Subject: Sprayer for our greenhouse beds

Hello,

We are the machine workshop of a growers' cooperative. Our members water and feed leaf vegetables with knapsack sprayers, which is slow and uneven. We want a tracked, battery-driven sprayer that straddles one bed and is steered from a phone. We would build 30 a year and maintain them ourselves.

The beds are 800 mm wide over the leaves, with furrows at 1,200 mm centres. The next bed's leaves start 200 mm beyond the furrow's middle. Crops grow to 350 mm above the furrow floor. Full, the machine may press the soil with 30 kPa at most. Pipes hang at 1.9 m. Our trailer takes 2.0 m of length and 550 kg, empty.

It carries two liquids, water and liquid feed, at least 60 litres of each, and changes between them without draining. Count on 150 kg of liquid. It should put down 7 L/min across the whole bed. The spray height must be adjustable from 100 to 550 mm above the furrow floor while driving. The spray gear should carry another 10 kg later, and stand a 200 N backward snag without bending.

We need 2.5 km/h, 10% ramps with full tanks, and three hours of work. It charges within ten hours from a 230 V, 16 A socket. Our other carts run on 48 V, so please keep to that, and to 2,300 W in rated work. Houses reach 40 °C, and everything gets damp and splashed with feed. Emergency stops to EN ISO 13850, please, and no driving while plugged in.

Parts and labour should stay below €16,000 each. We have the usual farm-machinery shop: lathes and mills, welding, sheet metal, saws, a paint line and plastic printers. Foundries, forges, gear cutters, and rubber and plastics moulders are within reach.

Regards,
Workshop manager

The designer's answer:

## What the bed leaves free

The leaves end 400 mm from the bed's middle and the next bed's begin at 800 mm. Everything below 350 mm must fit between. I put two 180 mm tracks at 1,200 mm gauge, so each covers 510 to 690 mm.

The estimated mass is 450 kg dry and 600 kg full, or 5.9 kN. Between the first and last roller axes, 690 mm of track lies flat: 5,900 / (2 × 0.18 × 0.69) = 24 kPa.

Load cases:
- **Ramp:** with 15% rolling resistance, 10% of slope needs 5.9 × 0.25 = 1.5 kN.
- **Turning on the spot:** on firm ground the track bears from the first roller to the sprocket's axis, 905 mm. At 0.6 friction, 0.6 × 5.9 × 0.905 / 4 / 1.2 = 0.67 kN a track, plus 0.44 kN of rolling.
- **Snag:** 200 N backward on the spray gear.

## Choices that set the layout

| Question | Options | Decision |
|---|---|---|
| Where does the track motor go? | In line with the sprocket; or above the track, with a chain | Above. Beside the track only 110 mm is free on either side, and the motor with brake and encoder is 200 mm long. |
| What lifts the spray boom? | Toothed belt on a 40 mm pulley; or ball screw of 5 mm lead | Screw. For 300 N the belt needs 6 N m, the screw 0.27 N m. |
| How is liquid shared out? | One pump for all nozzles; or three, each for a left and a right one | Three. The outer pair can be switched off, and one failed pump leaves four nozzles working. |
| What covers the machine? | Moulded hoods; or folded sheet | Sheet. Large moulds spread over 30 machines a year work against the price. |

A welded frame of 44.45 mm tube stands on four legs. The legs leave 915 mm for the crop. The deck carries tanks, battery and electrics, and the mast stands at its front edge.

## Driving without entering the crop

Each track has a 1 kW, 3.2 N m motor on a right-angle 20:1 gearbox. A chain of 12 to 24 teeth runs down between track and skirt.

- **Torque:** 3.2 × 20 × 2 = 128 N m, about 110 after losses. At the sprocket's 114.6 mm pitch radius this is 0.96 kN a track, or 1.92 kN for both. The ramp needs 1.5 kN. Turning needs 1.1 kN a track, more than the rated torque gives; the peak is double.
- **Speed:** 3,000 / 40 = 75 rpm, times 720 mm a turn: 3.2 km/h.
- **Gearbox:** 220 N m at the sprocket is 110 N m at its output, which is its rating. The chain pulls 220 / 0.0606 = 3.6 kN, against 4 kN radial. The chain wheel's teeth sit near the end of the gearbox shaft, so the supplier must confirm that rating there.
- **Shaft:** 30 mm, in flange bearings on both sides of the sprocket.
- **Idler:** peak torque in reverse pulls it with 2 × 1.92 = 3.8 kN. Its recoil spring is fitted at 4 kN, so it yields to stones but, by only 4%, not to the drive; each spring's force must be measured.

## Spraying the bed to its edge

The 45° cones of nozzles 170 mm apart meet 205 mm below the tips, so a 350 mm crop needs tips at 555 mm. The lift takes them from 35 to 635 mm.

Five nozzles would just span the bed, but the outer cones would thin out at its edge. Six put the outer tips at 425 mm, 25 mm past the leaves. The edge gets its full dose, and some liquid falls in the furrow.

The carriage runs on four blocks on two rails. It weighs about 14 kg with the boom, and 10 kg more makes 235 N, against 300 N rated. The stepper has a power-off brake.

A snag at the outermost nozzle acts 285 mm from the hanger: 57 N m on the 12.7 mm cross rod. At its pin hole that is about 470 MPa. S235 would bend, so the rod is 42CrMo4, to be bought quenched and tempered, with 900 MPa yield.

## Two liquids, one manifold

Two 73-litre tanks stand in an open bin. From a sump under the deck, a hose rises from each to its own valve and strainer on a common manifold. Drain cocks at the rear empty them. Both tanks come from one rotational mould.

## Materials and processes

| Pieces | Material | Process, and what it asks |
|---|---|---|
| Frame, legs, stubs | S235 tube | Sawn square and welded; closed tubes need vents |
| Deck, skirts, bin, cabinet, cap | DC01, 1.5 and 1.9 mm | Laser, brake, welding; the deck is split in two for the laser's table |
| Sprockets | C45, 19 mm | Laser-cut, bored, teeth hardened |
| Idlers, rollers | C45 | Turned, the idlers from flame-cut plate; bores masked from paint |
| Axles, spacers | 11SMnPb30 | Turned |
| Mast spine, rail seats | S235 | Seats milled after welding, which warps them |
| Carriage, nut bracket, bearing blocks | 6061-T6 | Carriage laser-cut from plate and counterbored; the others milled from a block |
| Cross rod | 42CrMo4 | Sawn, cross-drilled |
| Drop tubes, nozzle brackets | Stainless 304 | Sawn; laser-cut and bent |
| Nozzle bodies | Brass C360, nickelled | Turned |
| Nozzle holders | PETG | Printed on their side, layers round the collar |
| Tanks | HDPE | Rotationally moulded, rounded corners |
| Manifold | Acetal | Sawn, drilled, tapped |
| Gaskets, seals | NBR, foam | Cut from sheet |

Bought: tracks, motors, gearboxes, chains, bearings, rails, screw, bellows, pumps, spray tips, fittings, battery and switchgear. Standard parts suit a workshop that does its own repairs.

## Power, stops and wiring

A 48 V, 100 Ah battery holds 4.8 kWh. At top speed, rolling takes about 1 kW and the rest 0.2 kW, so it lasts about four hours. The 15 A charger needs 100 / 15 = 6.7 h, plus the taper.

Two stop buttons and the mains inlet's pilot contacts lie in one safety relay's loop. It cuts the contactor, the pumps, the drivers' torque and the brakes' supply.

The cabinet gives off an estimated 180 W. Its filter fan carries 13 W/K, so it runs about 14 K warm, or 54 °C in a 40 °C house; its devices must be rated for that.

Motor cables run in clips under the deck. Free hose loops follow the boom, with at least 30 mm to spare at the top of the stroke.

## Building and mending it

Weld and paint the frame, bolt the track units under it, lay the tracks on, then fit the drives. Mast, lift and boom follow, then battery, tanks, bin and boxes. Skirts go on last, after the tests.

To change a track, unplug its motor, take off the skirt, chain case, chain and large chain wheel with its key, loosen the outer bearing's set screws, take off the mud guard's bolt at the leg and the drive plate, and draw the idler back 30 mm. A jack screw tensions the chain with its case shut.

## Check against the brief

- **Bed and next bed:** met. The legs clear the leaves by 58 mm, but the skirts' screw heads clear the next bed by only 20 mm, so steering must be careful, and is to be tested for that.
- **Crop height 350 mm:** met; 385 mm under the drain cocks, the lowest point.
- **Soil pressure:** 24 kPa on average by calculation on level ground, 25 at 480 kg dry. Weight 24 mm off the rollers' middle would bring the peak to 30, so the centre of mass must be worked out; the peak is to be tested.
- **Length, height:** met; 1,752 mm over the boom's screws, 1,650 mm.
- **Mass:** to be weighed. 450 kg is the estimate; a sum of the pieces comes nearer 480 kg.
- **Liquids:** met; 73 L each, changed by valves, 150 kg carried.
- **7 L/min:** not shown yet. The tips give 6 × 1.6 = 9.6 L/min at 2.5 bar, but over 6 × 170 = 1,020 mm, so the 800 mm of leaves get 7.5. Tips of 1.35 L/min would leave them 6.4. Each pump gives its two tips 3.2 L/min at that pressure, with nothing to spare. Losses in hoses and anti-drip valves raise the pumps' pressure and so cut their flow; at 2.97 L/min each, the bed would get under 7. The losses have to be worked out and set against the pumps' curve; to be tested.
- **Spray height:** met, 35 to 635 mm.
- **Extra 10 kg:** met; 235 N of the lift's 300, and at the boom's end 41 N m, or 17 MPa in its tube.
- **200 N snag:** missed at a nozzle's tip, where bracket and drop tube bend at an estimated 50 N; they are cheap to replace. Each nozzle must swing back on the cross rod against a spring, fed by hose instead of the stiff drop tube; the spring's force and the room behind have to be worked out. On the middle of the cross rod both hangers share it, at 24 MPa. At the rod's end the nearer hanger takes 416 N at 581 mm, or 242 N m. In 22 mm tube that would be 250 MPa, against 235, so the hangers are of the boom's 31.75 mm tube, 2.5 times as strong in bending, and see about 100 MPa; that is to be tested.
- **2.5 km/h, 10% ramp:** met by calculation; soft soil to be tested.
- **Three hours, 2,300 W:** to be tested. Both motors at full rating and the rest make 2.2 kW before motor losses, so the drivers must be set to stay under 2,300 W.
- **48 V, charging:** met, about seven hours.
- **Heat, damp:** to be tested. Bare brass spray tips are wear parts in liquid feed.
- **Stops, no driving on the plug:** provided for; to be tested to EN ISO 13850. The yellow ground it wants behind the red buttons isn't in the model yet; each needs a yellow disc.
- **Steering from a phone:** provided for by a Wi-Fi receiver and an on-board computer; to be tested.
- **30 a year:** met; the only large mould is the tanks'.
- **€16,000:** not costed; parts and hours must be priced before release. Folded sheet, the shared tank mould, printed holders and standard parts serve it.

The model below still has the stiff drops and lacks the yellow discs. I won't release it for building until its nozzles can swing back and the discs are in.

design.py (build123d, millimetres) builds the pieces and their assembly, and ends with product, the parts list, where each made piece names the folder of its shop programs. Its other words: bodies: what moves as one, the first standing still; joins: how the copies of a body hold; joints: a tree, each at 0 in the pose drawn; stops: copies that meet at the end of a range; couples: gears, screws, belts and cables; rolls: how it runs on the floor; springs: their two ends; cables: drawn only; order: each copy with the way it comes from, and how far; show: about six seconds of the product at work; along: threaded on before the wire is fixed; slings: cloth or cord fast to two bodies; carries: the load of its use; yearly: how many are made in a year; spec: the ratings, loads, sizes and flows of such a product; drives: what moves each axis; tools: tool points with their payload. Part 1 of 6:

FILE: design.py
"""Tracked greenhouse bed sprayer: two rubber tracks, a lifting boom with six drops, two tanks and three pumps."""

import math
from collections import namedtuple

from build123d import *


# ---------------------------------------------------------------- stock and standard sizes
STRIP, SHEET, THICK_SHEET = 0.91, 1.52, 1.9
PLATE_5, PLATE_6, PLATE_8, PLATE_10, PLATE_13, PLATE_19 = 4.76, 6.35, 7.94, 9.53, 12.7, 19.05
G14, G12 = 13.16, 20.96  # ISO 228 pipe threads G1/4 and G1/2
PITCH = {3: 0.5, 4: 0.7, 5: 0.8, 6: 1, 8: 1.25, 10: 1.5, 12: 1.75, 16: 2, G14: 1.337, G12: 1.814}
CORE = {3: 2.5, 4: 3.3, 5: 4.2, 6: 5, 8: 6.8, 10: 8.5, 12: 10.2, 16: 14, G14: 11.8, G12: 19}
CLEAR = {3: 3.4, 4: 4.5, 5: 5.5, 6: 6.6, 8: 9, 10: 11, 12: 13.5, 16: 17.5}
FLATS = {5: 8, 6: 10, 8: 13, 10: 16, 12: 18, 16: 24}
NUT_HIGH, THIN_NUT_HIGH, LOCK_NUT_HIGH = {5: 4.7, 6: 5.2, 10: 8.4, 12: 10.8, 16: 14.8}, {10: 5, 16: 8}, {5: 6.2, 6: 7, 10: 11.4, 12: 14.4}
WASHER = {4: (4.3, 9, 0.8), 6: (6.4, 18, 1.6), 10: (10.5, 20, 2), 12: (13, 24, 2.5)}
CLINCH_HOLE, CLINCH_BODY, STANDOFF_HOLE = {4: 5.4, 6: 8.7}, {4: (7.9, 2), 6: (11, 4)}, {3: 4.2, 4: 7.1, 5: 7.1}
RIVET_NUT_D, RIVET_NUT_LONG = {5: 7, 6: 9}, {5: 12, 6: 14}
RIVET_HEAD_D, RIVET_HEAD_HIGH = 8, 0.5  # small-head rivet nut M5
GROMMET_HOLE, GROMMET_BORE, GROMMET_D = 32, 26, 40
GLAND, GLAND_HOLE, GLAND_D, GLAND_HIGH, GLAND_THREAD = 32, 32.4, 40, 16, 10  # EN 62444, M32 x 1.5
BUTTON_HOLE = 22.5  # IEC 60947-5-1, 22 mm operators
VENT, PLUG_DEEP = 6, 14
LEFT, RIGHT, FRONT, BACK, UP, DOWN = (-1, 0, 0), (1, 0, 0), (0, -1, 0), (0, 1, 0), (0, 0, 1), (0, 0, -1)
SIDES = (-1, 1)

# ---------------------------------------------------------------- frame, deck and skirts
WIDTH, LENGTH, DECK_Z = 1550, 1650, 500
TUBE, TUBE_WALL, TUBE_R = 44.45, 3, 5
HALF_FRAME = WIDTH / 2 - THICK_SHEET
FRAME_TOP = DECK_Z - THICK_SHEET
FRAME_Z, FRAME_BOTTOM = FRAME_TOP - TUBE / 2, FRAME_TOP - TUBE
DECK_SEAM = 625
LEG_X, LEG_YS = 480, (DECK_SEAM, 2 * DECK_SEAM - TUBE / 2)
CROSS_LONG, STRINGER_LONG = 2 * (HALF_FRAME - TUBE), DECK_SEAM - 1.5 * TUBE
BAY_YS, BEARER_X = ((TUBE / 2 + LEG_YS[0]) / 2, sum(LEG_YS) / 2), 330
PAD_WIDE, PAD_LONG, PAD_BOLTS = 112, 134, [(x, y) for x in (-38, 38) for y in (-48, 48)]
BOX_WIDE, BOX_LONG, BOX_TOP, BOX_FOOT = 387, 210, 630, 24
BOX_SCREWS = [(x, BOX_LONG + 14) for x in (530, 690)]
SKIRT_OUTLINE = [(0, BOX_TOP), (0, DECK_Z), (25, DECK_Z), (25, 232), (255, 68), (1240, 68), (1610, 310), (LENGTH, DECK_Z), (BOX_LONG, DECK_Z), (BOX_LONG, BOX_TOP)]
SKIRT_SCREW_YS = (130, 590, LENGTH - 590, LENGTH - 130)
STAY_D, STAYS = 19.05, [(505, 140), (1230, 140)]
SLEEVE_D, SLEEVE_WALL, SLEEVE_HOLE = 15.875, 2.1, 16
CLIP_WIDE, CLIP_DEEP, CLIP_STRIP, CLIP_SHEET, CROSSING_X, CROSSING_Y = 28, 17, 12, 1, 575, 900  # the motor cables' way under the deck

# ---------------------------------------------------------------- tracks: 180 x 60 x 48
GAUGE, TRACK_WIDE, TRACK_PITCH, TRACK_LINKS, SPROCKET_TEETH = 1200, 180, 60, 48, 12
TRACK_IN, TRACK_OUT, LUG_TOP = 7, 9, 30  # from the pitch line
WINDOW_WIDE, WINDOW_LONG, HORN_GAP, HORN_WIDE, HORN_HIGH = 22, 32, 40, 16, 22
PITCH_R = TRACK_PITCH * SPROCKET_TEETH / 2 / math.pi
WHEEL_R, TOOTH_HIGH = PITCH_R - TRACK_IN, 18
SPROCKET_Y, SPROCKET_Z = 1395, PITCH_R + LUG_TOP
IDLER_Y, IDLER_Z, SPOKES, SPOKE_WIDE, IDLER_RIM, IDLER_HUB = 318, 175, 6, 16, 16, 84
WHEEL_WIDE, ROLLER_D, BOSS_D, BOSS_WIDE = 36, 100, 53, 48
# The idler's bearings stand 44 apart: 1 kN sideways on its rim and the track's pull put 4.3 kN on one, of 6.55 kN static.
SPREAD, IDLER_BORE, IDLER_PRESS, IDLER_COLLAR = 15, 62, 0.06, 68
ROLLER_Z = LUG_TOP + TRACK_IN + ROLLER_D / 2
ROLLERS, CARRIER = [(490 + 230 * k, ROLLER_Z) for k in range(4)], (800, 254)
BEARING_BORE, BEARING_D, BEARING_WIDE, BEARING_SHOULDER = 20, 47, 14, 42  # 6204 2RS
LIP_SEAL_WIDE = 7  # DIN 3760 AS 25 x 42 x 7 and 25 x 47 x 7
CLIP_GROOVE, CLIP_GROOVE_WIDE, CLIP_THICK = 49.5, 1.85, 1.75  # DIN 472 47 x 1.75
GRIP = 0.01  # on a bearing seat's diameter
AXLE_COLLAR, AXLE_BORE = 25, 12.5
BEAM, BEAM_WALL, BEAM_END = 50.8, 2.8, 1252
FRAME_HALF = BEAM / 2 + PLATE_8
# The rod's nuts set the idler from 17 forward, for a worn track, to DRAW_BACK rearward, to change one.
YOKE_Y, RECOIL, DRAW_BACK, SLIDE_LONG = IDLER_Y + 116, 15, 30, 210
BEAM_START = YOKE_Y + PLATE_19 + DRAW_BACK
ROD_Z, ROD_LONG, LUG_Y = 234, 275, 650
# The spring is fitted at 4 kN, over the 3.8 kN that peak torque in reverse puts on the idler; its seats meet at 6.3 kN.
SPRING_WIRE, SPRING_D, SPRING_COILS, SPRING_FREE, SPRING_FITTED = 11.112, 62, 7.5, 166, 140
SEAT_THICK, SEAT_SPIGOT = 5, 38
SEAT_LONG = SEAT_THICK + (SPRING_FITTED - RECOIL) / 2
SPRING_Y = LUG_Y - SEAT_THICK - SPRING_FITTED
LEG_BOTTOM, LEG_TOP = 148, FRAME_BOTTOM - PLATE_13 - PLATE_10
STUB_LONG = GAUGE / 2 - FRAME_HALF - LEG_X - TUBE / 2

# ---------------------------------------------------------------- track drive
# The chain runs outboard, between track and skirt, so that no part of the drive stands in the bed.
DRIVE_U = FRAME_HALF + STUB_LONG  # from the track's middle to the drive plate's inner face
DRIVE_PAD, DRIVE_BOLTS, DRIVE_BACK, STAY_HOLE = 112, 76, 105, 19.5
SHAFT_D, SHAFT_OUT, SHAFT_HOLE = 30, 76, 50
KEY_WIDE, KEY_HIGH, KEY_SEAT, KEYWAY_TOP = 8, 7, 4, 18.3  # DIN 6885 A 8 x 7
HUB_KEY, WHEEL_KEY, HUB_KEY_AT = 50, 36, -15
HUB_D, HUB_FLANGE, HUB_FLANGE_THICK, HUB_FROM, HUB_TO, HUB_BOLT_R, HUB_SCREW_AT, SPROCKET_BORE = 50, 100, 12, -42.5, 20, 38, -33, 50.15
HUB_SPACER_D, HUB_SPACER_BORE, HUB_SPACER_LONG = 39, 30.2, 15
HUB_BOLTS = [(HUB_BOLT_R * math.cos(math.radians(a)), HUB_BOLT_R * math.sin(math.radians(a))) for a in range(45, 360, 90)]
UNIT_SIDE, UNIT_HOLES, UNIT_FLANGE, UNIT_HIGH, UNIT_RING, UNIT_LONG, UNIT_SCREW_AT = 108, 83, 13, 30, 40, 40, 35  # UCF206
CHAIN_PITCH, CHAIN_LINKS, CHAIN_CENTRES, SMALL_TEETH, LARGE_TEETH = 15.875, 50, 252.2, 12, 24  # ISO 606 10B-1; peak torque pulls 3.6 of its 22 kN
CHAIN_ROLLER, CHAIN_INSIDE, CHAIN_WIDE, CHAIN_HIGH, TOOTH_WIDE = 10.16, 9.65, 17, 14.7, 9.1
SMALL_HUB, LARGE_HUB, CHAIN_HUB_LONG = 42, 80, 30
MOTOR_Z = SPROCKET_Z + CHAIN_CENTRES
GEARBOX, GEAR_RATIO, GEAR_PILOT, GEAR_BOLT, GEAR_SHAFT, GEAR_SHAFT_LONG, GEAR_AXIS, ADJUST = 90, 20, 60, 35.4, 20, 50, 103, 4
SWING_BOLT, SWING_END, GEAR_HOLE, JACK_Y, JACK_LUG_Z, JACK_LONG = 85, 18, 32, 121, 322, 50
GEAR_U = DRIVE_U - PLATE_10
MOTOR, MOTOR_FROM, MOTOR_LONG, BRAKE_LONG, ENCODER_LONG, MOTOR_FLANGE, MOTOR_HOLES, MOTOR_PILOT, MOTOR_SHAFT, PLUG_LONG, PLUG_APART = 80, 85, 130, 45, 25, 10, 63.6, 70, 19, 22, 16
SHAFT_IN = -GEAR_U - GEAR_SHAFT_LONG
CASE_SIDE = [(-73, 30), (-27, 76), (CHAIN_CENTRES + 22, 45), (CHAIN_CENTRES + 47, 20)]  # height over the sprocket's axis, half width
CASE_DEEP, CASE_FLANGE, CASE_FLANGE_END, GASKET, GASKET_SQUEEZE = 40, 18, 6, 3, 0.4
CASE_U = DRIVE_U + PLATE_8 + GASKET - GASKET_SQUEEZE + CASE_DEEP
GUARD_Z, GUARD_FRONT, GUARD_BACK, GUARD_SIDE, GUARD_LIP, GUARD_SCREW_Z = 342, -325, 100, 30, 67, 324
GUARD_LUG_REACH, GUARD_LUG_HALF = 20, 14
GUARD_SCREW_YS = (LEG_YS[1] + TUBE / 2 + GUARD_LUG_REACH - SPROCKET_Y, 84)

# ---------------------------------------------------------------- mast and lift
MAST_WIDE, MAST_DEEP, MAST_TOP, POST_WIDE, POST_WALL, POST_R = 300, 76.2, 1650, 25.4, 2.1, 3
OPENING, SILL_TOP, APRON_TOP, CAP_BOTTOM, CAP_DEEP, CAP_SCREW = MAST_WIDE - 2 * POST_WIDE, 568, 660, 1514, 100, (MAST_DEEP / 2, 1538)
FOOT_TOP, FOOT_LONG, POST_TOP = DECK_Z + PLATE_6, 215, 1560
GUSSET_TOP = 1075
MAST_BOLT_X, MAST_BOLT_YS = 100, (TUBE / 2, 115, 175)
SILL_Y, HEAD_Y, BELLOWS_SCREW_X = 1, 3, 80
SPINE_Y = MAST_DEEP - PLATE_5
SEAT_Y, SEAT_WIDE, SEAT_BAR = SPINE_Y - PLATE_8, 31.75, 9.525
SKIM_DEEP, SKIM_MARGIN, SKIM_R = 0.8, 4, 3.175  # the bearing blocks' seats in the spine
RAIL_X, RAIL_Z, RAIL_LONG, RAIL_WIDE, RAIL_HIGH, RAIL_PITCH, RAIL_UNDER_HEAD = 85, 595, 820, 20, 17.5, 60, 9  # HGR20
RAIL_HOLES = [20 + RAIL_PITCH * k for k in range(14)]
RUNNER_WIDE, RUNNER_LONG, RUNNER_HIGH, RUNNER_THREAD, RUNNER_HOLES = 44, 77.5, 30, 6, [(x, z) for x in (-16, 16) for z in (-18, 18)]  # HGH20CA
COUNTERBORE = {5: (10.5, 3), 6: (12, 3.6)}  # diameter and depth, for ISO 7380 heads
CARRIAGE_Y = SEAT_Y - RUNNER_HIGH - PLATE_10
CARRIAGE_WIDE, CARRIAGE_HIGH, CARRIAGE_TOP, LIFT_DOWN, LIFT_UP = 244, 200, 1305, 500, 100
CARRIAGE_Z = CARRIAGE_TOP - CARRIAGE_HIGH
RUNNERS = [(s * RAIL_X, z) for s in SIDES for z in (45, CARRIAGE_HIGH - 45)]
SCREW_Y, SCREW_D, SCREW_LEAD, JOURNAL, SCREW_END = 47.5, 20, 5, 15, 12
NUT_D, NUT_FLANGE, NUT_FLATS, NUT_FLANGE_THICK, NUT_BODY, NUT_BOLT, NUT_AT = 36, 58, 44, 10, 41, 16.6, 17  # SFU2005, DIN 69051
NUT_FLOAT = 0.6
NUT_BOSS, WING_SPAN, WING_THREAD, WING_ROOT, WING_SCREWS = 46, 104, 13, 8.5, [(x, z) for x in (-43, 43) for z in (10, 31)]
BUFFER_D, BUFFER_HIGH = 20, 10
BLOCK_WIDE, BLOCK_HIGH, BLOCK_BORE, BLOCK_LIP, SMALL_BEARING = 100, 25, 32, 27, 9  # 6002 and 7002
BLOCK_ZS = (CARRIAGE_Z - LIFT_DOWN - BUFFER_HIGH - BLOCK_HIGH, CARRIAGE_TOP + LIFT_UP + BUFFER_HIGH)
BLOCK_FRONT, BLOCK_BACK, BLOCK_SCREW_X = CARRIAGE_Y - SCREW_Y, SPINE_Y + SKIM_DEEP - SCREW_Y, 29
BLOCK_TOP = BLOCK_ZS[1] + BLOCK_HIGH
PILLAR_D, PILLAR_LONG, PILLARS = 12.7, 50, [(x, y) for y in (-14.5, 14.5) for x in (-40, 40)]
COVER_WIDE, COVER_DEEP, COVER_SCREWS = 54, 44, [(x, y) for x in (-20, 20) for y in (-15, 15)]
STEPPER, STEPPER_LONG, STEPPER_PILOT, STEPPER_HOLES, STEPPER_SHAFT, STEPPER_SHAFT_LONG = 57, 138, 38.1, 47.14, 8, 21  # NEMA 23
MOTOR_PLATE_Z = BLOCK_TOP + PILLAR_LONG
COUPLING_D, COUPLING_LONG, COUPLING_Z, COUPLING_SCREWS, SHAFT_FLAT = 30, 32, BLOCK_TOP + 16, (6, 27), 0.5
LIMIT_X, LIMIT_GAP, LIMIT_ZS = 114, 1, (CARRIAGE_Z - LIFT_DOWN + 8, CARRIAGE_TOP + LIFT_UP - 8)
BELLOWS_WIDE, PLEAT_FRONT, PLEAT_BACK, LOWER_PLEATS, UPPER_PLEATS, BELLOWS_TAB, BELLOWS_SCREW_Y = 246, 1, 16.5, 27, 34, 18, -8

# ---------------------------------------------------------------- boom and drops
BOOM, BOOM_WALL, BOOM_R, BOOM_LONG = 31.75, 2.4, 4, 904
BOOM_Z = CARRIAGE_TOP - TUBE / 2
BOOM_PLATE_HIGH, BOOM_SCREWS = 92, [(x, z) for x in (-50, 50) for z in (118, 142)]
SADDLE_Y, NECK_LONG, NECK_X = CARRIAGE_Y - PLATE_6 - TUBE / 2, 13.5, 38
BOOM_Y = SADDLE_Y - TUBE / 2 - NECK_LONG - BOOM / 2
HANGER, HANGER_WALL, HANGER_R, HANGER_X, HANGER_BOTTOM = BOOM, BOOM_WALL, BOOM_R, 140, 638
CROSS_ROD, CROSS_ROD_LONG, CROSS_ROD_Z, CROSS_ROD_HOLE, ROD_PIN, ROD_PIN_LONG = 12.7, 884, 686, 12.9, 3, 32
DROP_XS, INLET_SIDES = [170 * (k - 2.5) for k in range(6)], (1, -1, -1, 1, 1, -1)
CLAMP_WIDE, CLAMP_DEEP, CLAMP_HIGH, CLAMP_SCREWS = 38.1, 25.4, 50.8, [(x, z) for x in (-14, 14) for z in (-19, 19)]
DROP_Y = BOOM_Y - BOOM / 2 - CLAMP_DEEP / 2
HOSE, DROP_D, DROP_WALL, DROP_PLAY, FITTING_FLATS, FITTING_HIGH, FITTING_SOCKET, FITTING_THREAD, PORT_DEEP = 8, 7.938, 1, 1, 17, 18, 15, 8, 10
HOLDER_WIDE, HOLDER_FRONT, HOLDER_BACK, HOLDER_UP, HOLDER_DOWN, HOLDER_SCREW_Y, HOLDER_SLIT = 20, 14, 19, 12, 82, 12, 1.6
NOZZLE_Z, BRACKET_HIGH, BRACKET_REACH, BRACKET_SCREWS = 614, 40, 26, (18, 32)
BODY_D, BODY_HIGH, BODY_THREAD, STEM_D, STEM_LONG, STEM_THREAD, BODY_BORE, SHANK_D, RELIEF, RELIEF_D = 17, 24, 10, 8, 33, 8, 4, 10, 2.5, 7.7
TIP_D, TIP_Z, ORIFICE, ORIFICE_LONG, TIP_CONE = 12.7, 535, 1.4, 4, 2
TIP_LONG = NOZZLE_Z - STEM_LONG + STEM_THREAD - TIP_Z
TIP_SEAL_D, TIP_SEAL_THICK, TIP_SEAL_FITTED = 7.5, 1.5, 1.2
TIP_SOCKET = STEM_THREAD + TIP_SEAL_FITTED
DROP_Z = NOZZLE_Z + BODY_HIGH + FITTING_HIGH - FITTING_SOCKET + DROP_PLAY
DROP_LONG = BOOM_Z - CLAMP_HIGH / 2 - FITTING_HIGH + FITTING_SOCKET - DROP_PLAY - DROP_Z

# ---------------------------------------------------------------- bin, tanks and pumps
BIN_WIDE, BIN_FRONT, BIN_BACK, BIN_TOP, BIN_RIM, BIN_FOOT = 930, 370, 1400, 960, 18, 40
BIN_SIDE_X, BIN_SIDE_YS, BIN_END_XS, BIN_END_IN = BIN_WIDE / 2 - 29, (440, 1080, 1330), (-320, 320), 29
TANK_X, TANK_Y, TANK_WIDE, TANK_LONG, TANK_HIGH, TANK_R, TANK_WALL = 208, 800, 404, 470, 420, 24, 6
WAIST_DEEP, WAIST_HIGH, WAIST_CREST_R, WAIST_ROOT_R = 12, 28, 12, 8
NECK_D, NECK_HIGH, NECK_R, MOUTH_D, LID_D, LID_HIGH = 224, 36, 8, 180, 244, 36
COLLAR_D, COLLAR_HIGH, NECK_PITCH, LID_TOP, LID_SEAL_D, LID_SEAL_THICK, LID_SEAL_FITTED = 220, 18, 6, 10, 208, 3, 2.4
LID_DISH, BREATHER_D = 4, 30
SUMP_D, SUMP_DEEP, SUMP_HOLE, OUTLET_D = 100, 30, 126, 19
ELBOW_OUT, ELBOW_REACH, DRAIN_TEE_REACH, DRAIN_TEE_BODY, TAIL_HEX, TAIL_SOCKET, VALVE_LONG, STRAINER_LONG, SUCTION, BARB = 46, 28, 34, 10, 7, 15, 54, 68, 18, 14.5
OUTLET_X, OUTLET_Z = TANK_X + ELBOW_REACH + DRAIN_TEE_REACH, DECK_Z - SUMP_DEEP - ELBOW_OUT
PIPE_Y, PIPE_Z, DRAIN_Y, DRAIN_Z, DRAIN_BRACKET_WIDE = 505, 561, 1580, 412, 50
STRAP_WIDE, STRAP_GAP, STRAP_END, TANK_STRAP_X = 25, 4, 30, 165
SPADE_WIDE, SPADE_THICK, SPADE_LONG, SPADE_UP, SPADE_DOWN = 14, 2, 46, 20, 24
CUSHION_LONG, CUSHION_THICK, CUSHION_FITTED, CUSHION_IN = 80, 6, 4.3, 45
MANIFOLD_LONG, MANIFOLD_WIDE, MANIFOLD_HIGH, MANIFOLD_BORE, MANIFOLD_PORTS, MANIFOLD_HOLES = 110, 50.8, 82.55, 13, (-26, 0, 26), [(-13, -16), (13, 16)]
PUMPS = [(128, 948), (245, 878), (375, 958)]
PUMP_AXIS, PUMP_PORT, PUMP_PORT_X, PUMP_HEAD, PUMP_LONG, PUMP_D, PUMP_FOOT, PUMP_SCREW_X, PUMP_SCREW_Z = 36, 32, 32, 66, 138, 44, 9, 32, 100
TEE_LONG, TEE_BRANCH, TEE_BRANCH_LONG, HEAD_BASE, HEAD_SCREWS, SWITCH_HIGH = 36, 14, 20, 20, 39, 16
HOSE_HOLES = [(300, 550), (400, 550)]
REAR_STOP = (250, 880)

# ---------------------------------------------------------------- cabinet, boxes and electrics
FAN_HOOD, FAN_HOLE, FAN_DEEP, FAN_SCREWS, HOOD_HIGH, CAB_FAN_AT, CHARGE_FAN_AT = 132, 116, 25, 105, 14, (598, 855), (715, 582)
LOUVRE_HOOD, LOUVRE_HOLE, LOUVRE_SCREWS, CAB_LOUVRE_AT, CHARGE_LOUVRE_AT = (200, 56), (160, 40), [(-91, 0), (91, 0)], (460, 540), (490, 600)
CAB_X, CAB_OUT, CAB_SEAM, CAB_FRONT, CAB_BACK, CAB_TOP, CAB_LIP = 515, 705, 663, 310, 650, 928, 28
DOOR_GAP, DOOR_INSET, DOOR_SEAL, SEAL_WIDE, JAMB_WIDE = 2, 7, 3, 9, 14
HINGE_D, HINGE_HALF, HINGE_ZS = 10, 30, (580, 850)
HINGE_X, HINGE_Y = CAB_OUT + HINGE_D / 2 + 1, CAB_BACK - 1
DOOR_OPEN, DOOR_STOP_FACE, DOOR_STOP_FOOT, DOOR_STOP_DEEP, DOOR_STOP_Z = 110, (14, 30), 30, 15, 510
LATCH_Y, LATCH_Z, LATCH_FLANGE, LATCH_PROUD = CAB_FRONT + 54, 712, 28, 4
KEEPER_SCREW_X = 650
KEEPER_THICK, KEEPER_HIGH, KEEPER_END = THICK_SHEET, 20, LATCH_Y - 12
LATCH_GRIP, LATCH_SPINDLE, LATCH_SQUARE, LATCH_OPEN, CAM_REACH, CAM_WIDE, CAM_THICK = CAB_OUT - CAB_SEAM + SHEET + KEEPER_THICK, 12, 8, 90, 25, 18, 4
STOP_AT, RECEIVER_AT, RECEIVER_HOLES, RESET_AT, CAB_GLAND_AT = (625, 560), (570, 365), 60, (607, 829), (545, 802)
CAB_SCREWS = [(x, y) for x in (548, 635) for y in (335, 585)]
CAB_HOLES = [(630, 385 + 55 * k) for k in range(4)]  # left motor, pumps and switches, right motor, lift
PANEL_X, PANEL_WIDE, PANEL_HIGH, PANEL_Y, PANEL_Z = CAB_X + 10, 290, 290, 486, 720
PANEL_FACE = PANEL_X + PLATE_5
PANEL_SCREWS = [(PANEL_Y + a * 137, PANEL_Z + b * 136) for a in SIDES for b in SIDES]
Device = namedtuple("Device", "wide long high")  # a bought unit with a screw lug at each end, LUG long
LUG, LUG_THICK, TERMINAL_IN, TERMINAL_HIGH = 12, 3, 8, 10
TRACK_DRIVER, TRACK_DRIVERS = Device(80, 130, 46), [(400, 662), (488, 662)]
LIFT_DRIVER, LIFT_DRIVER_AT = Device(70, 110, 34), (578, 662)
COMPUTER, COMPUTER_AT = Device(60, 80, 30), (545, 805)
SAFETY_RELAY, SAFETY_RELAY_AT = Device(22.5, 80, 72), (600, 805)
BOARD_LONG, BOARD_WIDE, BOARD_THICK, BOARD_AT, BOARD_LIFT = 150, 90, 1.6, (428, 800), 12
BOARD_HOLES = [(a * (BOARD_LONG / 2 - 5), b * (BOARD_WIDE / 2 - 5)) for a in SIDES for b in SIDES]
BOARD_PLUGS = {"pump 1": (-55, -36), "pump 2": (-37, -36), "pump 3": (-19, -36), "safety relay": (-1, -36), "stop contact": (17, -36), "fan": (36, -36), "supply": (55, -36),
               "left driver": (-55, 38), "right driver": (-38, 38), "lift driver": (-21, 38), "lower limit": (-4, 38), "upper limit": (11, 38), "computer": (55, 38)}
POWER_X, POWER_WIDE, POWER_FRONT, POWER_LONG, POWER_HIGH = 590, 236, 668, 307, 188
POWER_HOLES, KEY_AT = [(0, 110), (43, 110)], (815, 640)
CHOPPER, CHOPPER_AT = Device(70, 100, 40), (520, 885)
PRECHARGE, PRECHARGE_AT = Device(36, 60, 30), (583, 885)
CONTACTOR, CONTACTOR_AT = Device(56, 56, 60), (660, 735)
BUS_BAR, BUS_BAR_AT = Device(60, 70, 26), (560, 760)
CONVERTER, CONVERTER_AT = Device(70, 100, 40), (645, 885)
CONTACTOR_POSTS, BUS_POSTS = [(-15, 0), (15, 0)], [(x, y) for x in (-18, 18) for y in (-22, 0, 22)]
CONTACTS_LONG, ISOLATOR_D, POST_HIGH = 44, 50, 10
CHARGE_X, CHARGE_WIDE, CHARGE_FRONT, CHARGE_HIGH, CHARGE_HOLES = -585, 218, 375, 170, [(0, 128)]
CHARGE_LONG, CHARGER, CHARGER_AT = 420, Device(130, 220, 70), (CHARGE_X, 570)
EARTH_STUD, EARTH_STUD_LONG, EARTH_LUG, EARTH_LUG_LONG = 5, 12, 1, 18
BOX_EARTHS = [(CHARGE_X + x, y) for x, y in ((80, 430), (-60, 430), (-50, 765), (80, 765))]  # for inlet, charger, deck and lid
DECK_EARTH, LID_EARTH_X = (CHARGE_X - 50, 930), 80
LID_FLANGE, LID_SCREW_IN, LID_SCREW_SIDE = 22, 13, 30
LID_LIP, LID_OVER, LID_GASKET, LID_GASKET_WIDE, LID_STANDOFF = 16, 3, 6, 10, 6
LID_RISE = LID_STANDOFF - THICK_SHEET + SHEET
BATTERY_WIDE, BATTERY_LONG, BATTERY_HIGH, BATTERY_R, BATTERY_Y, BATTERY_STRAP_X = 520, 230, 240, 10, 1210, 160
BATTERY_POSTS, BATTERY_PORT = [(220, -60), (220, 0)], (-220, -60)
FUSE_WIDE, FUSE_HIGH, FUSE_BAR, FUSE_REACH, CHARGE_FUSE_LONG = 28, 30, 24, 34, 40
CHOCK_LONG, CHOCK_HIGH, CHOCK_OFF = 120, 45, 6
SIDE_CHOCKS = [*[(k * 2 * TANK_X, TANK_Y) for k in (-1, 0, 1)], *[(s * (BATTERY_WIDE / 2 + CHOCK_OFF), BATTERY_Y) for s in SIDES]]
END_CHOCKS = [(x, y + s * (long / 2 + CHOCK_OFF)) for x, y, long in ((-TANK_X, TANK_Y, TANK_LONG), (TANK_X, TANK_Y, TANK_LONG), (0, BATTERY_Y, BATTERY_LONG)) for s in SIDES]
BIN_CABLE_Z, BIN_CABLE_YS = 610, {1: (1090, 1150), -1: (1090,)}
DECK_HOLES = [(40, 320), (320, 260)]
LEAD_CLIPS = [(MAST_BOLT_X, DECK_HOLES[0][1]), (LEG_X, CAB_HOLES[2][1])]  # hold the leads and the lift's cable up off the right track
SUCTION_HOLES, SUMPS = [(s * OUTLET_X, PIPE_Y) for s in SIDES], [(s * TANK_X, TANK_Y) for s in SIDES]

PANEL_DEVICES = [*[(TRACK_DRIVER, at) for at in TRACK_DRIVERS], (LIFT_DRIVER, LIFT_DRIVER_AT), (COMPUTER, COMPUTER_AT), (SAFETY_RELAY, SAFETY_RELAY_AT)]
POWER_DEVICES = [(CHOPPER, CHOPPER_AT), (PRECHARGE, PRECHARGE_AT), (CONTACTOR, CONTACTOR_AT), (BUS_BAR, BUS_BAR_AT), (CONVERTER, CONVERTER_AT)]


def lug_holes(device):
    return [s * (device.long + LUG) / 2 for s in SIDES]


def square(side):
    return [(a * side / 2, b * side / 2) for a in SIDES for b in SIDES]


def mirrored(points):
    return [(s * x, *rest) for s in SIDES for x, *rest in points]


def edges_of(corners):
    return [(Vector(a), Vector(b)) for a, b in zip(corners, corners[1:] + corners[:1])]


def widened(corners, *by):
    """A counterclockwise polygon with its sides moved outward, by these amounts in turn."""
    sides = [((b - a).normalized(), by[k % len(by)]) for k, (a, b) in enumerate(edges_of(corners))]
    return [tuple(Vector(corner) + (u * q - v * p) / u.cross(v).Z)[:2] for corner, (u, p), (v, q) in zip(corners, sides[-1:] + sides, sides)]


CASE_CORNERS = [*[(z, -y) for z, y in CASE_SIDE], *CASE_SIDE[::-1]]
CASE_RIM = widened(CASE_CORNERS, CASE_FLANGE, CASE_FLANGE, CASE_FLANGE, CASE_FLANGE_END)
CASE_SCREWS = [tuple(a + (b - a) * ((k + 0.5) / count))[:2] for (a, b), count in zip(edges_of(widened(CASE_CORNERS, CASE_FLANGE / 2)), (1, 3, 1, 0) * 2) for k in range(count)]
DEVICE_SCREWS = [(y, z + v) for device, (y, z) in PANEL_DEVICES for v in lug_holes(device)]
POWER_SCREWS = [(x, y + v) for device, (x, y) in POWER_DEVICES for v in lug_holes(device)]
CHARGER_SCREWS = [(CHARGER_AT[0] + s * 45, CHARGER_AT[1] + v) for s in SIDES for v in lug_holes(CHARGER)]
BIN_SCREWS = [*mirrored([(BIN_SIDE_X, y) for y in BIN_SIDE_YS]), *[(x, y) for x in BIN_END_XS for y in (BIN_FRONT + BIN_END_IN, BIN_BACK - BIN_END_IN)]]
TANK_STRAP_XS = [s * TANK_X + t * TANK_STRAP_X for s in SIDES for t in SIDES]
SPADE_OFF = STRAP_GAP + STRIP + SPADE_THICK / 2
STRAP_SCREWS = [*[(x, TANK_Y + s * (TANK_LONG / 2 + SPADE_OFF)) for x in TANK_STRAP_XS for s in SIDES],
                *mirrored([(BATTERY_STRAP_X, BATTERY_Y + s * (BATTERY_LONG / 2 + SPADE_OFF)) for s in SIDES])]
MANIFOLD_SCREWS = [(x, PIPE_Y + y) for x, y in MANIFOLD_HOLES]
DECK_NUTS = [*mirrored(BOX_SCREWS), *BIN_SCREWS, *MANIFOLD_SCREWS, *CAB_SCREWS, *POWER_SCREWS, *CHARGER_SCREWS]
APRON_SCREW_ZS = (SILL_TOP - 12, APRON_TOP - BELLOWS_TAB + 5)
RECEIVER_SCREWS = [(RECEIVER_AT[0] + s * RECEIVER_HOLES / 2, RECEIVER_AT[1]) for s in SIDES]
MAST_BOLTS = mirrored([(MAST_BOLT_X, y) for y in MAST_BOLT_YS])
CARRIAGE_SCREWS = {5: [(x + u, z + v) for x, z in RUNNERS for u, v in RUNNER_HOLES], 6: [(x, NUT_AT + z) for x, z in WING_SCREWS]}

# ---------------------------------------------------------------- drilled holes: mouth, way in, drill, depth, thread and its depth, countersink, pitch
Drilled = namedtuple("Drilled", "at along d depth thread thread_depth sink pitch", defaults=(0, 0, 0, 0))


def tapped(at, along, thread, depth, through=False):
    """A tapped hole; a blind one is drilled three pitches deeper than its thread."""
    return Drilled(at, along, CORE[thread], depth if through else depth + round(3 * PITCH[thread], 1), thread, depth, pitch=PITCH[thread])


def pipe_port(at, along, thread, depth, thread_depth):
    return Drilled(at, along, CORE[thread], depth, thread, thread_depth, pitch=PITCH[thread])


def sunk(at, along, screw, depth, below=0):
    """A through hole for an ISO 10642 head that lies so far below the face."""
    return Drilled(at, along, CLEAR[screw], depth, sink=round(2.24 * screw + 0.1 + 2 * below, 1))


def vent(size, wall):
    return Drilled((0, 0, -size / 2), UP, VENT, wall)


DRILLED = {
    "Side rail": [Drilled((TUBE / 2, y - LENGTH / 2, 0), LEFT, RIVET_NUT_D[6], TUBE_WALL) for y in SKIRT_SCREW_YS],
    "Front tube": [Drilled((s * MAST_BOLT_X, 0, TUBE / 2), DOWN, SLEEVE_HOLE, TUBE) for s in SIDES],
    "Cross tube": [vent(TUBE, TUBE_WALL)],
    "Stringer": [vent(TUBE, TUBE_WALL)],
    "Mast stringer": [Drilled((0, y - BAY_YS[0], TUBE / 2), DOWN, SLEEVE_HOLE, TUBE) for y in MAST_BOLT_YS[1:]],
    "Frame pad": [tapped((x, y, PLATE_13), DOWN, 12, PLATE_13, True) for x, y in PAD_BOLTS],
    "Stub": [vent(TUBE, TUBE_WALL)],
    "Drive stub": [vent(TUBE, TUBE_WALL)],
    "Drive pad": [tapped((PLATE_13 / 2, y, z), LEFT, 12, PLATE_13, True) for y, z in square(DRIVE_BOLTS)],
    "Drive plate": [tapped((PLATE_8 / 2, y, SPROCKET_Z + z), LEFT, 6, PLATE_8, True) for z, y in CASE_SCREWS],
    "Swing plate": [*[sunk((x, y, -PLATE_10), UP, 8, PLATE_10, 0.3) for x, y in square(2 * GEAR_BOLT)], *[tapped((0, s * SWING_BOLT, -PLATE_10), UP, 12, PLATE_10, True) for s in SIDES]],
    "Jack lug": [tapped((0, JACK_Y, PLATE_13), DOWN, 10, PLATE_13, True)],
    "Skirt stay": [tapped((0, 0, HALF_FRAME - GAUGE / 2 - FRAME_HALF), DOWN, 8, 18)],
    "Yoke": [tapped((0, 0, ROD_Z - IDLER_Z), BACK, 16, PLATE_19, True)],
    "Spring lug": [Drilled((0, 0, ROD_Z - IDLER_Z - BEAM / 2), BACK, CLEAR[16], PLATE_19)],
    "Sprocket": [Drilled((x, y, PLATE_19 / 2), DOWN, CLEAR[10], PLATE_19) for x, y in HUB_BOLTS],
    "Sprocket hub": [*[tapped((x, y, -PLATE_19 / 2), DOWN, 10, HUB_FLANGE_THICK, True) for x, y in HUB_BOLTS],
                     tapped((HUB_D / 2, 0, HUB_SCREW_AT), LEFT, 6, HUB_D / 2 - SHAFT_D / 2 + 1, True)],
    "Post": [Drilled((POST_WIDE / 2, CAP_SCREW[0] - MAST_DEEP / 2, CAP_SCREW[1] - FOOT_TOP), LEFT, RIVET_NUT_D[5], POST_WALL), Drilled((-POST_WIDE / 2, 0, 10), RIGHT, VENT, POST_WALL)],
    "Spine": [Drilled((LIMIT_X, 0, z), BACK, 7, PLATE_5, 8, PLATE_5, pitch=1) for z in LIMIT_ZS],  # M8 x 1
    "Rail seat": [tapped((0, 0, z), BACK, 5, PLATE_8, True) for z in RAIL_HOLES],
    "Sill": [sunk((s * BELLOWS_SCREW_X, 0, APRON_SCREW_ZS[0]), BACK, 4, PLATE_5) for s in SIDES],
    "Head strip": [tapped((s * BELLOWS_SCREW_X, 0, BELLOWS_TAB - 5), BACK, 4, PLATE_5, True) for s in SIDES],
    "Bearing block": [*[tapped((x, y, BLOCK_HIGH), DOWN, 6, BLOCK_HIGH, True) for x, y in PILLARS], *[tapped((x, y, BLOCK_HIGH), DOWN, 4, 9) for x, y in COVER_SCREWS],
                      *[tapped((s * BLOCK_SCREW_X, BLOCK_BACK, BLOCK_HIGH / 2), FRONT, 6, 14) for s in SIDES]],
    "Motor plate": [*[tapped((x, y, PLATE_10), DOWN, 4, PLATE_10, True) for x, y in square(STEPPER_HOLES)], *[Drilled((x, y, PLATE_10), DOWN, CLEAR[6], PLATE_10) for x, y in PILLARS]],
    "Carriage": [*[Drilled((x, 0, z), BACK, CLEAR[screw], PLATE_10) for screw, points in CARRIAGE_SCREWS.items() for x, z in points],
                 *[tapped((x, 0, z), BACK, 6, PLATE_10, True) for x, z in BOOM_SCREWS]],
    "Nut bracket": [*[tapped((x, y, 0), UP, 6, 12) for x, y in square(2 * NUT_BOLT)], *[tapped((x, BLOCK_FRONT + PLATE_10, z), BACK, 6, WING_THREAD) for x, z in WING_SCREWS]],
    "Boom plate": [sunk((x, 0, z), BACK, 6, PLATE_6) for x, z in BOOM_SCREWS],
    "Saddle": [tapped((s * BELLOWS_SCREW_X, BELLOWS_SCREW_Y - SADDLE_Y, t * TUBE / 2), (0, 0, -t), 3, TUBE_WALL, True) for s in SIDES for t in SIDES],
    "Neck": [Drilled((0, 0, -BOOM / 2), UP, 3, BOOM_WALL)],
    "Hanger": [Drilled((HANGER / 2, 0, CROSS_ROD_Z - HANGER_BOTTOM), LEFT, CROSS_ROD_HOLE, HANGER), Drilled((0, -HANGER / 2, CROSS_ROD_Z - HANGER_BOTTOM), BACK, ROD_PIN, HANGER)],
    "Cross rod": [Drilled((s * HANGER_X, -CROSS_ROD / 2, 0), BACK, ROD_PIN, CROSS_ROD) for s in SIDES],
    "Boom block": [*[Drilled((x, -CLAMP_DEEP / 2, z), BACK, CLEAR[4], CLAMP_DEEP) for x, z in CLAMP_SCREWS], pipe_port((0, 0, -CLAMP_HIGH / 2), UP, G14, CLAMP_HIGH / 2, PORT_DEEP),
                   *[pipe_port((s * CLAMP_WIDE / 2, 0, 0), (-s, 0, 0), G14, CLAMP_WIDE / 2, PORT_DEEP) for s in SIDES]],
    "Back plate": [tapped((x, 0, z), BACK, 4, PLATE_8, True) for x, z in CLAMP_SCREWS],
    **{name: [Drilled((0, 0, -SUMP_DEEP), UP, OUTLET_D, TANK_WALL)] for name in ("Tank left", "Tank right")},
    "Manifold": [*[pipe_port((s * MANIFOLD_LONG / 2, 0, PIPE_Z - DECK_Z), (-s, 0, 0), G12, MANIFOLD_LONG / 2, 13) for s in SIDES],
                 *[pipe_port((x, 0, MANIFOLD_HIGH), DOWN, G14, DECK_Z + MANIFOLD_HIGH - PIPE_Z, PORT_DEEP) for x in MANIFOLD_PORTS],
                 *[Drilled((x, y, z), way, CLEAR[6], MANIFOLD_HIGH / 2) for z, way in ((MANIFOLD_HIGH, DOWN), (0, UP)) for x, y in MANIFOLD_HOLES]],
    "Heat plate": [tapped((PLATE_5, y - PANEL_Y, z - PANEL_Z), LEFT, 4, PLATE_5, True) for y, z in DEVICE_SCREWS],
}

# ---------------------------------------------------------------- features that many pieces share
ON = (Align.CENTER, Align.CENTER, Align.MIN)
FRONT_VIEW = Plane.XZ  # sketch x, z; a negative extrusion goes to the rear
SIDE_VIEW = Plane.YZ  # sketch y, z


def spot(x, y, z, way=UP, across=None):
    """A place whose z points along way."""
    return Plane((x, y, z), x_dir=across or (UP if way[0] else RIGHT), z_dir=way).location


def barrel(at, way, d, long, mode=Mode.ADD):
    with Locations(spot(*at, way)):
        Cylinder(d / 2, long, align=ON, mode=mode)


def bore(at, way, d, long):
    barrel(at, way, d, long, Mode.SUBTRACT)


def block(xs, ys, zs, mode=Mode.ADD):
    with Locations((sum(xs) / 2, sum(ys) / 2, sum(zs) / 2)):
        Box(*(abs(b - a) for a, b in (xs, ys, zs)), mode=mode)


def drill(name):
    """The holes of that piece in DRILLED."""
    for hole in DRILLED[name]:
        if hole.thread_depth < hole.depth:
            bore(hole.at, hole.along, hole.d, hole.depth)
        if hole.thread:
            bore(hole.at, hole.along, hole.thread, hole.thread_depth)
        if hole.sink:
            with Locations(spot(*hole.at, hole.along)):
                Cone(hole.sink / 2, hole.d / 2, (hole.sink - hole.d) / 2, align=ON, mode=Mode.SUBTRACT)


def circles(points, d):
    """Round holes in the sketch that is open."""
    with Locations(*points):
        Circle(d / 2, mode=Mode.SUBTRACT)


def outline(points, radius=0):
    """A polygon; a third number at a corner is its own radius."""
    corners = [p[:2] for p in points]
    turn = sum(a[0] * b[1] - a[1] * b[0] for a, b in zip(corners, corners[1:] + corners[:1]))
    with BuildSketch() as sketch:
        Polygon(*(corners if turn > 0 else corners[::-1]), align=None)
        for u, v, *own in points:
            if r := (own[0] if own else radius):
                fillet(sketch.vertices().sort_by_distance((u, v, 0))[0], r)
    return sketch.sketch


def turned(points):
    """A revolved profile of (diameter, z) about z."""
    revolve(FRONT_VIEW * outline([(d / 2, *rest) for d, *rest in points]), Axis.Z)


def tube_section(wide, high, wall, radius):
    with BuildSketch() as sketch:
        RectangleRounded(wide, high, radius)
        RectangleRounded(wide - 2 * wall, high - 2 * wall, radius - wall, mode=Mode.SUBTRACT)
    return sketch.sketch


def folded(points, thick):
    """The section of a bent sheet that lies to the left of the line through points. Inside radii are one thickness, or a corner's third number."""
    ways = [(Vector(*b[:2]) - Vector(*a[:2])).normalized() for a, b in zip(points, points[1:])]
    near, far = [], []
    for (u, v, *own), before, after in zip(points, [ways[0], *ways], [*ways, ways[-1]]):
        across = (before + after) * (thick / (1 + before.dot(after)))
        turn, inside = before.cross(after).Z, own[0] if own else thick
        radii = (0, 0) if abs(turn) < 1e-6 else (inside + thick, inside) if turn > 0 else (inside, inside + thick)
        near.append((u, v, radii[0]))
        far.append((u - across.Y, v + across.X, radii[1]))
    return outline(near + far[::-1])


def prism(section, axis, start, end, mode=Mode.ADD):
    """A section, drawn in the side ("x"), front ("y") or top ("z") view, from start to end along that axis."""
    plane, way = {"x": (SIDE_VIEW, Vector(RIGHT)), "y": (FRONT_VIEW, Vector(BACK)), "z": (Plane.XY, Vector(UP))}[axis]
    extrude(Location(way * start) * (plane * section), end - start, dir=way, mode=mode)


def hexagon(flats, start, end, mode=Mode.ADD):
    corner = flats / math.sqrt(3)
    prism(outline([polar(corner, a) for a in range(0, 360, 60)]), "z", start, end, mode)


def polar(radius, degrees, centre=(0, 0)):
    return centre[0] + radius * math.cos(math.radians(degrees)), centre[1] + radius * math.sin(math.radians(degrees))


def belt_runs(wheels):
    """The way of a belt round wheels (y, z, radius), listed counterclockwise: for each, the angles at which it runs on and off, and the straight that follows."""
    off, straights = [], []
    for a, b in zip(wheels, wheels[1:] + wheels[:1]):
        apart = math.dist(a[:2], b[:2])
        off.append(math.degrees(math.atan2(b[1] - a[1], b[0] - a[0]) - math.acos((a[2] - b[2]) / apart)))
        straights.append(math.sqrt(apart**2 - (a[2] - b[2]) ** 2))
    return [(wheel, off[k - 1], off[k - 1] + (off[k] - off[k - 1]) % 360, straights[k]) for k, wheel in enumerate(wheels)]


def belt_outline(wheels, offset):
    runs = belt_runs(wheels)
    with BuildSketch() as sketch:
        with BuildLine():
            for (wheel, on, off, _), (after, *_) in zip(runs, runs[1:] + runs[:1]):
                ThreePointArc(*(polar(wheel[2] + offset, a, wheel) for a in (on, (on + off) / 2, off)))
                Line(polar(wheel[2] + offset, off, wheel), polar(after[2] + offset, off, after))
        make_face()
    return sketch.sketch


def belt_links(wheels, count, phase=0.0):
    """Evenly spaced places along the pitch line, with x outward and y along it."""
    runs = belt_runs(wheels)
    lengths = [(wheel[2] * math.radians(off - on), straight) for wheel, on, off, straight in runs]
    found = []
    for link in range(count):
        left = (link + phase) * sum(map(sum, lengths)) / count
        for (wheel, on, off, _), (arc, straight) in zip(runs, lengths):
            if left <= arc + straight:
                angle = min(on + math.degrees(left / wheel[2]), off)
                found.append(Location(polar(max(left - arc, 0), off + 90, polar(wheel[2], angle, wheel)), angle))
                break
            left -= arc + straight
    return found


# ================================================================ frame, deck and skirts
def frame_tube(axis, long, name=None):
    with BuildPart() as tube:
        prism(tube_section(TUBE, TUBE, TUBE_WALL, TUBE_R), axis, -long / 2, long / 2)
        if name:
            drill(name)
    return tube.part


def make_side_rail():
    return frame_tube("y", LENGTH, "Side rail")


def make_front_tube():
    return frame_tube("x", CROSS_LONG, "Front tube")


def make_cross_tube():
    return frame_tube("x", CROSS_LONG, "Cross tube")


def make_stringer():
    return frame_tube("y", STRINGER_LONG, "Stringer")


def make_mast_stringer():
    return frame_tube("y", STRINGER_LONG, "Mast stringer")


def make_crush_sleeve():
    """Carries a mast bolt's clamping force through the frame tube; its welds are dressed flush before the deck goes on."""
    return make_ring(SLEEVE_D - 2 * SLEEVE_WALL, SLEEVE_D, TUBE)


def make_cable_clip():
    """Hangs under z = 0, with both its ends bent round cables that run along x."""
    with BuildPart() as clip:
        with BuildSketch(SIDE_VIEW):
            with Locations((0, -CLIP_DEEP / 2)):
                RectangleRounded(CLIP_WIDE, CLIP_DEEP, 3)
                RectangleRounded(CLIP_WIDE - 2 * CLIP_SHEET, CLIP_DEEP - 2 * CLIP_SHEET, 3 - CLIP_SHEET, mode=Mode.SUBTRACT)
            with Locations((0, -CLIP_DEEP)):
                Rectangle(2, 4 * CLIP_SHEET, mode=Mode.SUBTRACT)
        extrude(amount=CLIP_STRIP / 2, both=True)
    return clip.part


def make_tube_plug(side, wall, radius):
    """A cup that lies flush in a tube's end; its ribs are left out"""
    inside = side - 2 * wall
    with BuildPart() as plug:
        with BuildSketch():
            RectangleRounded(inside, inside, radius - wall)
        extrude(amount=-PLUG_DEEP)
        block((2 - inside / 2, inside / 2 - 2), (2 - inside / 2, inside / 2 - 2), (-PLUG_DEEP, -3), Mode.SUBTRACT)
    return plug.part


def make_frame_pad():
    with BuildPart() as pad:
        with BuildSketch():
            RectangleRounded(PAD_WIDE, PAD_LONG, 12)
        extrude(amount=PLATE_13)
        drill("Frame pad")
    return pad.part


def deck(front, back):
    with BuildPart() as sheet:
        with BuildSketch():
            with Locations((0, (front + back) / 2)):
                Rectangle(2 * HALF_FRAME, back - front)
            for points, d in ((DECK_NUTS, CLINCH_HOLE[6]), (MAST_BOLTS, CLEAR[10] + 1), (DECK_HOLES + SUCTION_HOLES, GROMMET_HOLE), (CAB_HOLES, GLAND_D + 6),
                              (STRAP_SCREWS, CLEAR[6] + 1), (SUMPS, SUMP_HOLE), ([DECK_EARTH], EARTH_STUD)):
                if here := [p for p in points if front < p[1] < back]:
                    circles(here, d)
        extrude(amount=THICK_SHEET)
    return sheet.part


def make_front_deck():  # the deck is two sheets, as the laser's table is 1,500 wide
    return deck(0, DECK_SEAM)


def make_rear_deck():
    return deck(DECK_SEAM, LENGTH)


def make_skirt():
    with BuildPart() as skirt:
        with BuildSketch(SIDE_VIEW):
            add(outline(SKIRT_OUTLINE, 2))
            circles([(y, FRAME_Z) for y in SKIRT_SCREW_YS], CLEAR[6] + 1)
            circles(STAYS, CLEAR[8] + 2)
        extrude(amount=THICK_SHEET / 2, both=True)
    return skirt.part


def front_box(side):
    """Front, top and rear wall of a deck box, with a foot behind; the skirt closes its outer end."""
    high = BOX_TOP - DECK_Z
    with BuildPart() as box:
        section = folded([(BOX_LONG + BOX_FOOT, SHEET), (BOX_LONG, SHEET), (BOX_LONG, high), (0, high), (0, 0)], SHEET)
        prism(section, "x", *sorted((side * (WIDTH / 2 - BOX_WIDE + SHEET), side * HALF_FRAME)))
        for x, y in BOX_SCREWS:
            bore((side * x, y, 0), UP, CLEAR[6] + 1, SHEET)
    return box.part


def make_front_box_left():
    return front_box(-1)


def make_front_box_right():
    return front_box(1)


def make_front_box_end():
    high = BOX_TOP - DECK_Z
    with BuildPart() as end:
        prism(outline([(0, 0), (BOX_LONG, 0), (BOX_LONG, high, 2 * SHEET), (0, high, 2 * SHEET)]), "x", -SHEET / 2, SHEET / 2)
    return end.part

# ================================================================ track frame and idler fork
def make_leg():
    return frame_tube("z", LEG_TOP - LEG_BOTTOM)


def make_stub():
    return frame_tube("x", STUB_LONG, "Stub")


def make_leg_pad():
    with BuildPart() as pad:
        with BuildSketch():
            RectangleRounded(PAD_WIDE, PAD_LONG, 12)
            circles(PAD_BOLTS, CLEAR[12])
        extrude(amount=PLATE_10)
    return pad.part


def make_track_beam():
    with BuildPart() as beam:
        prism(tube_section(BEAM, BEAM, BEAM_WALL, TUBE_R), "y", 0, BEAM_END - BEAM_START)
    return beam.part


def side_plate_outline(rear):
    """An ear down to each roller and one up to the carrier roller, welded on with gauge sleeves between the ears; rear: the corners of its rear end."""
    top, waist, low, ear = IDLER_Z + BEAM / 2, 122, ROLLER_Z - 23, 23
    points = [(BEAM_START + 1, top, 3), (BEAM_START + 1, waist + 14, 10), (ROLLERS[0][0] - ear, waist - 10, 10), (ROLLERS[0][0] - ear, low, 20), (ROLLERS[0][0] + ear, low, 20), (ROLLERS[0][0] + 3 * ear, waist, 20)]
    for y, _ in ROLLERS[1:]:
        points += [(y - 3 * ear, waist, 20), (y - ear, low, 20), (y + ear, low, 20), (y + 3 * ear, waist, 20)]
    y, z = CARRIER
    return outline([*points[:-1], *rear, (y + 3 * ear, top, 20), (y + 18, z + 20, 18), (y - 18, z + 20, 18), (y - 3 * ear, top, 20)])


def make_outer_side_plate():
    with BuildPart() as plate:
        with BuildSketch(SIDE_VIEW):
            add(side_plate_outline([(BEAM_END + 4, 116, 10), (BEAM_END + 4, IDLER_Z + BEAM / 2, 3)]))
            circles([*ROLLERS, CARRIER], AXLE_BORE)
        extrude(amount=PLATE_8 / 2, both=True)
    return plate.part


def make_inner_side_plate():
    half = IDLER_Z + BEAM / 2 - SPROCKET_Z
    with BuildPart() as plate:
        with BuildSketch(SIDE_VIEW):
            add(side_plate_outline([(ROLLERS[-1][0] + 50, SPROCKET_Z - half, 20), (SPROCKET_Y + half, SPROCKET_Z - half, 14), (SPROCKET_Y + half, SPROCKET_Z + half, 14)]))
            circles([*ROLLERS, CARRIER], AXLE_BORE)
            circles([(SPROCKET_Y, SPROCKET_Z)], SHAFT_HOLE)
            circles([(SPROCKET_Y + y, SPROCKET_Z + z) for y, z in square(UNIT_HOLES)], CLEAR[10])
        extrude(amount=PLATE_8 / 2, both=True)
    return plate.part


def make_drive_stub():
    return frame_tube("x", STUB_LONG - PLATE_13, "Drive stub")


def make_drive_pad():
    with BuildPart() as pad:
        with BuildSketch(SIDE_VIEW):
            RectangleRounded(DRIVE_PAD, DRIVE_PAD + 8, 12)
            circles([(STAYS[1][0] - LEG_YS[1], STAYS[1][1] - IDLER_Z)], STAY_HOLE)
        extrude(amount=PLATE_13 / 2, both=True)
        drill("Drive pad")
    return pad.part


def make_drive_plate():
    """Carries the outer bearing and the gearmotor, and is the chain case's back wall. The rear skirt stay pilots it; it is unbolted to change a track."""
    front, foot = LEG_YS[1] - DRIVE_PAD / 2 - SPROCKET_Y, IDLER_Z - DRIVE_PAD / 2
    low, toe, high = SPROCKET_Z + CASE_RIM[-1][0], CASE_RIM[-1][1] + 2, SPROCKET_Z + CASE_RIM[3][0]
    with BuildPart() as plate:
        with BuildSketch(SIDE_VIEW):
            add(outline([(front, foot), (low - foot - toe, foot), (-toe, low), (toe, low), (DRIVE_BACK, low + DRIVE_BACK - toe), (DRIVE_BACK, high), (-DRIVE_BACK, high), (front, GUARD_Z - GUARD_SIDE)], 8))
            circles([(0, SPROCKET_Z)], SHAFT_HOLE)
            circles([(y, SPROCKET_Z + z) for y, z in square(UNIT_HOLES)], CLEAR[10])
            circles([(LEG_YS[1] - SPROCKET_Y + y, IDLER_Z + z) for y, z in square(DRIVE_BOLTS)], CLEAR[12])
            circles([(STAYS[1][0] - SPROCKET_Y, STAYS[1][1])], STAY_HOLE)
            circles([(y, GUARD_SCREW_Z) for y in GUARD_SCREW_YS], CLEAR[6] + 1)
            circles([(-SWING_BOLT, MOTOR_Z)], AXLE_BORE)
            for y, travel, wide in ((0, 2 * ADJUST, GEAR_HOLE), (SWING_BOLT, 4 * ADJUST, CLEAR[12])):
                with Locations((y, MOTOR_Z)):
                    SlotCenterToCenter(travel, wide, rotation=90, mode=Mode.SUBTRACT)
        extrude(amount=PLATE_8 / 2, both=True)
        drill("Drive plate")
    return plate.part


def make_swing_plate():
    """Carries the gearbox and pivots on its front bolt; a jack screw under its tail tensions the chain and takes its pull. Both bolts lie outside the chain case."""
    half, front, back = GEARBOX / 2, -SWING_BOLT - SWING_END, JACK_Y + 12
    with BuildPart() as plate:
        with BuildSketch():
            add(outline([(-half, front), (half, front), (half, back), (-half, back)], 5))
            circles([(0, 0)], GEAR_PILOT + 0.3)
        extrude(amount=-PLATE_10)
        drill("Swing plate")
    return plate.part


def make_jack_lug():
    half = PLATE_10 / 2 + PLATE_8
    with BuildPart() as lug:
        prism(outline([(-half, DRIVE_BACK), (half, DRIVE_BACK), (half, JACK_Y + 15, 6), (-half, JACK_Y + 15, 6)]), "z", 0, PLATE_13)
        drill("Jack lug")
    return lug.part


def make_guard_lug():
    end, half = GUARD_LUG_REACH + GUARD_LUG_HALF, GUARD_LUG_HALF
    with BuildPart() as lug:
        with BuildSketch(SIDE_VIEW):
            add(outline([(0, -half), (end, -half, 8), (end, half, 8), (0, half)]))
            circles([(GUARD_LUG_REACH, 0)], CLEAR[6] + 1)
        extrude(amount=PLATE_8 / 2, both=True)
    return lug.part


def make_mud_guard():
    """Roofs the track under the gearmotor, and braces the drive plate against the rear leg. Both its ends clear the lugs by 20, so what passes them cannot wedge under it."""
    bend = 2 * THICK_SHEET
    with BuildPart() as guard:
        prism(folded([(DRIVE_U, -GUARD_SIDE), (DRIVE_U, 0), (-DRIVE_U, 0), (-DRIVE_U, -GUARD_SIDE)], THICK_SHEET), "y", GUARD_FRONT, GUARD_BACK - bend)
        prism(folded([(GUARD_BACK, -GUARD_LIP), (GUARD_BACK, 0), (0, 0)], THICK_SHEET), "x", bend - DRIVE_U, DRIVE_U - bend)
        for y in GUARD_SCREW_YS:
            bore((-DRIVE_U, y, GUARD_SCREW_Z - GUARD_Z), RIGHT, CLINCH_HOLE[6], 2 * DRIVE_U)
    return guard.part


def make_spring_lug():
    rod = ROD_Z - IDLER_Z - BEAM / 2
    with BuildPart() as lug:
        prism(outline([(-FRAME_HALF + 2, 0), (FRAME_HALF - 2, 0), (22, rod + 22, 16), (-22, rod + 22, 16)]), "y", 0, PLATE_19)
        drill("Spring lug")
    return lug.part


def make_skirt_stay():
    with BuildPart() as stay:
        Cylinder(STAY_D / 2, DRILLED["Skirt stay"][0].at[2], align=ON)
        drill("Skirt stay")
    return stay.part


def make_fork_slide():
    return frame_tube("y", SLIDE_LONG)


def make_yoke():
    half, rod = FRAME_HALF + SPREAD + 4, ROD_Z - IDLER_Z
    with BuildPart() as yoke:
        prism(outline([(-half, -30), (half, -30), (half, 30), (20, rod + 20, 14), (-20, rod + 20, 14), (-half, 30)], 4), "y", 0, PLATE_19)
        drill("Yoke")
    return yoke.part


def make_fork_arm():
    with BuildPart() as arm:
        with BuildSketch(SIDE_VIEW):
            add(outline([(YOKE_Y - IDLER_Y, -24), (YOKE_Y - IDLER_Y, 24), (-24, 24, 20), (-24, -24, 20)]))
            circles([(0, 0)], AXLE_BORE)
        extrude(amount=PLATE_8 / 2, both=True)
    return arm.part
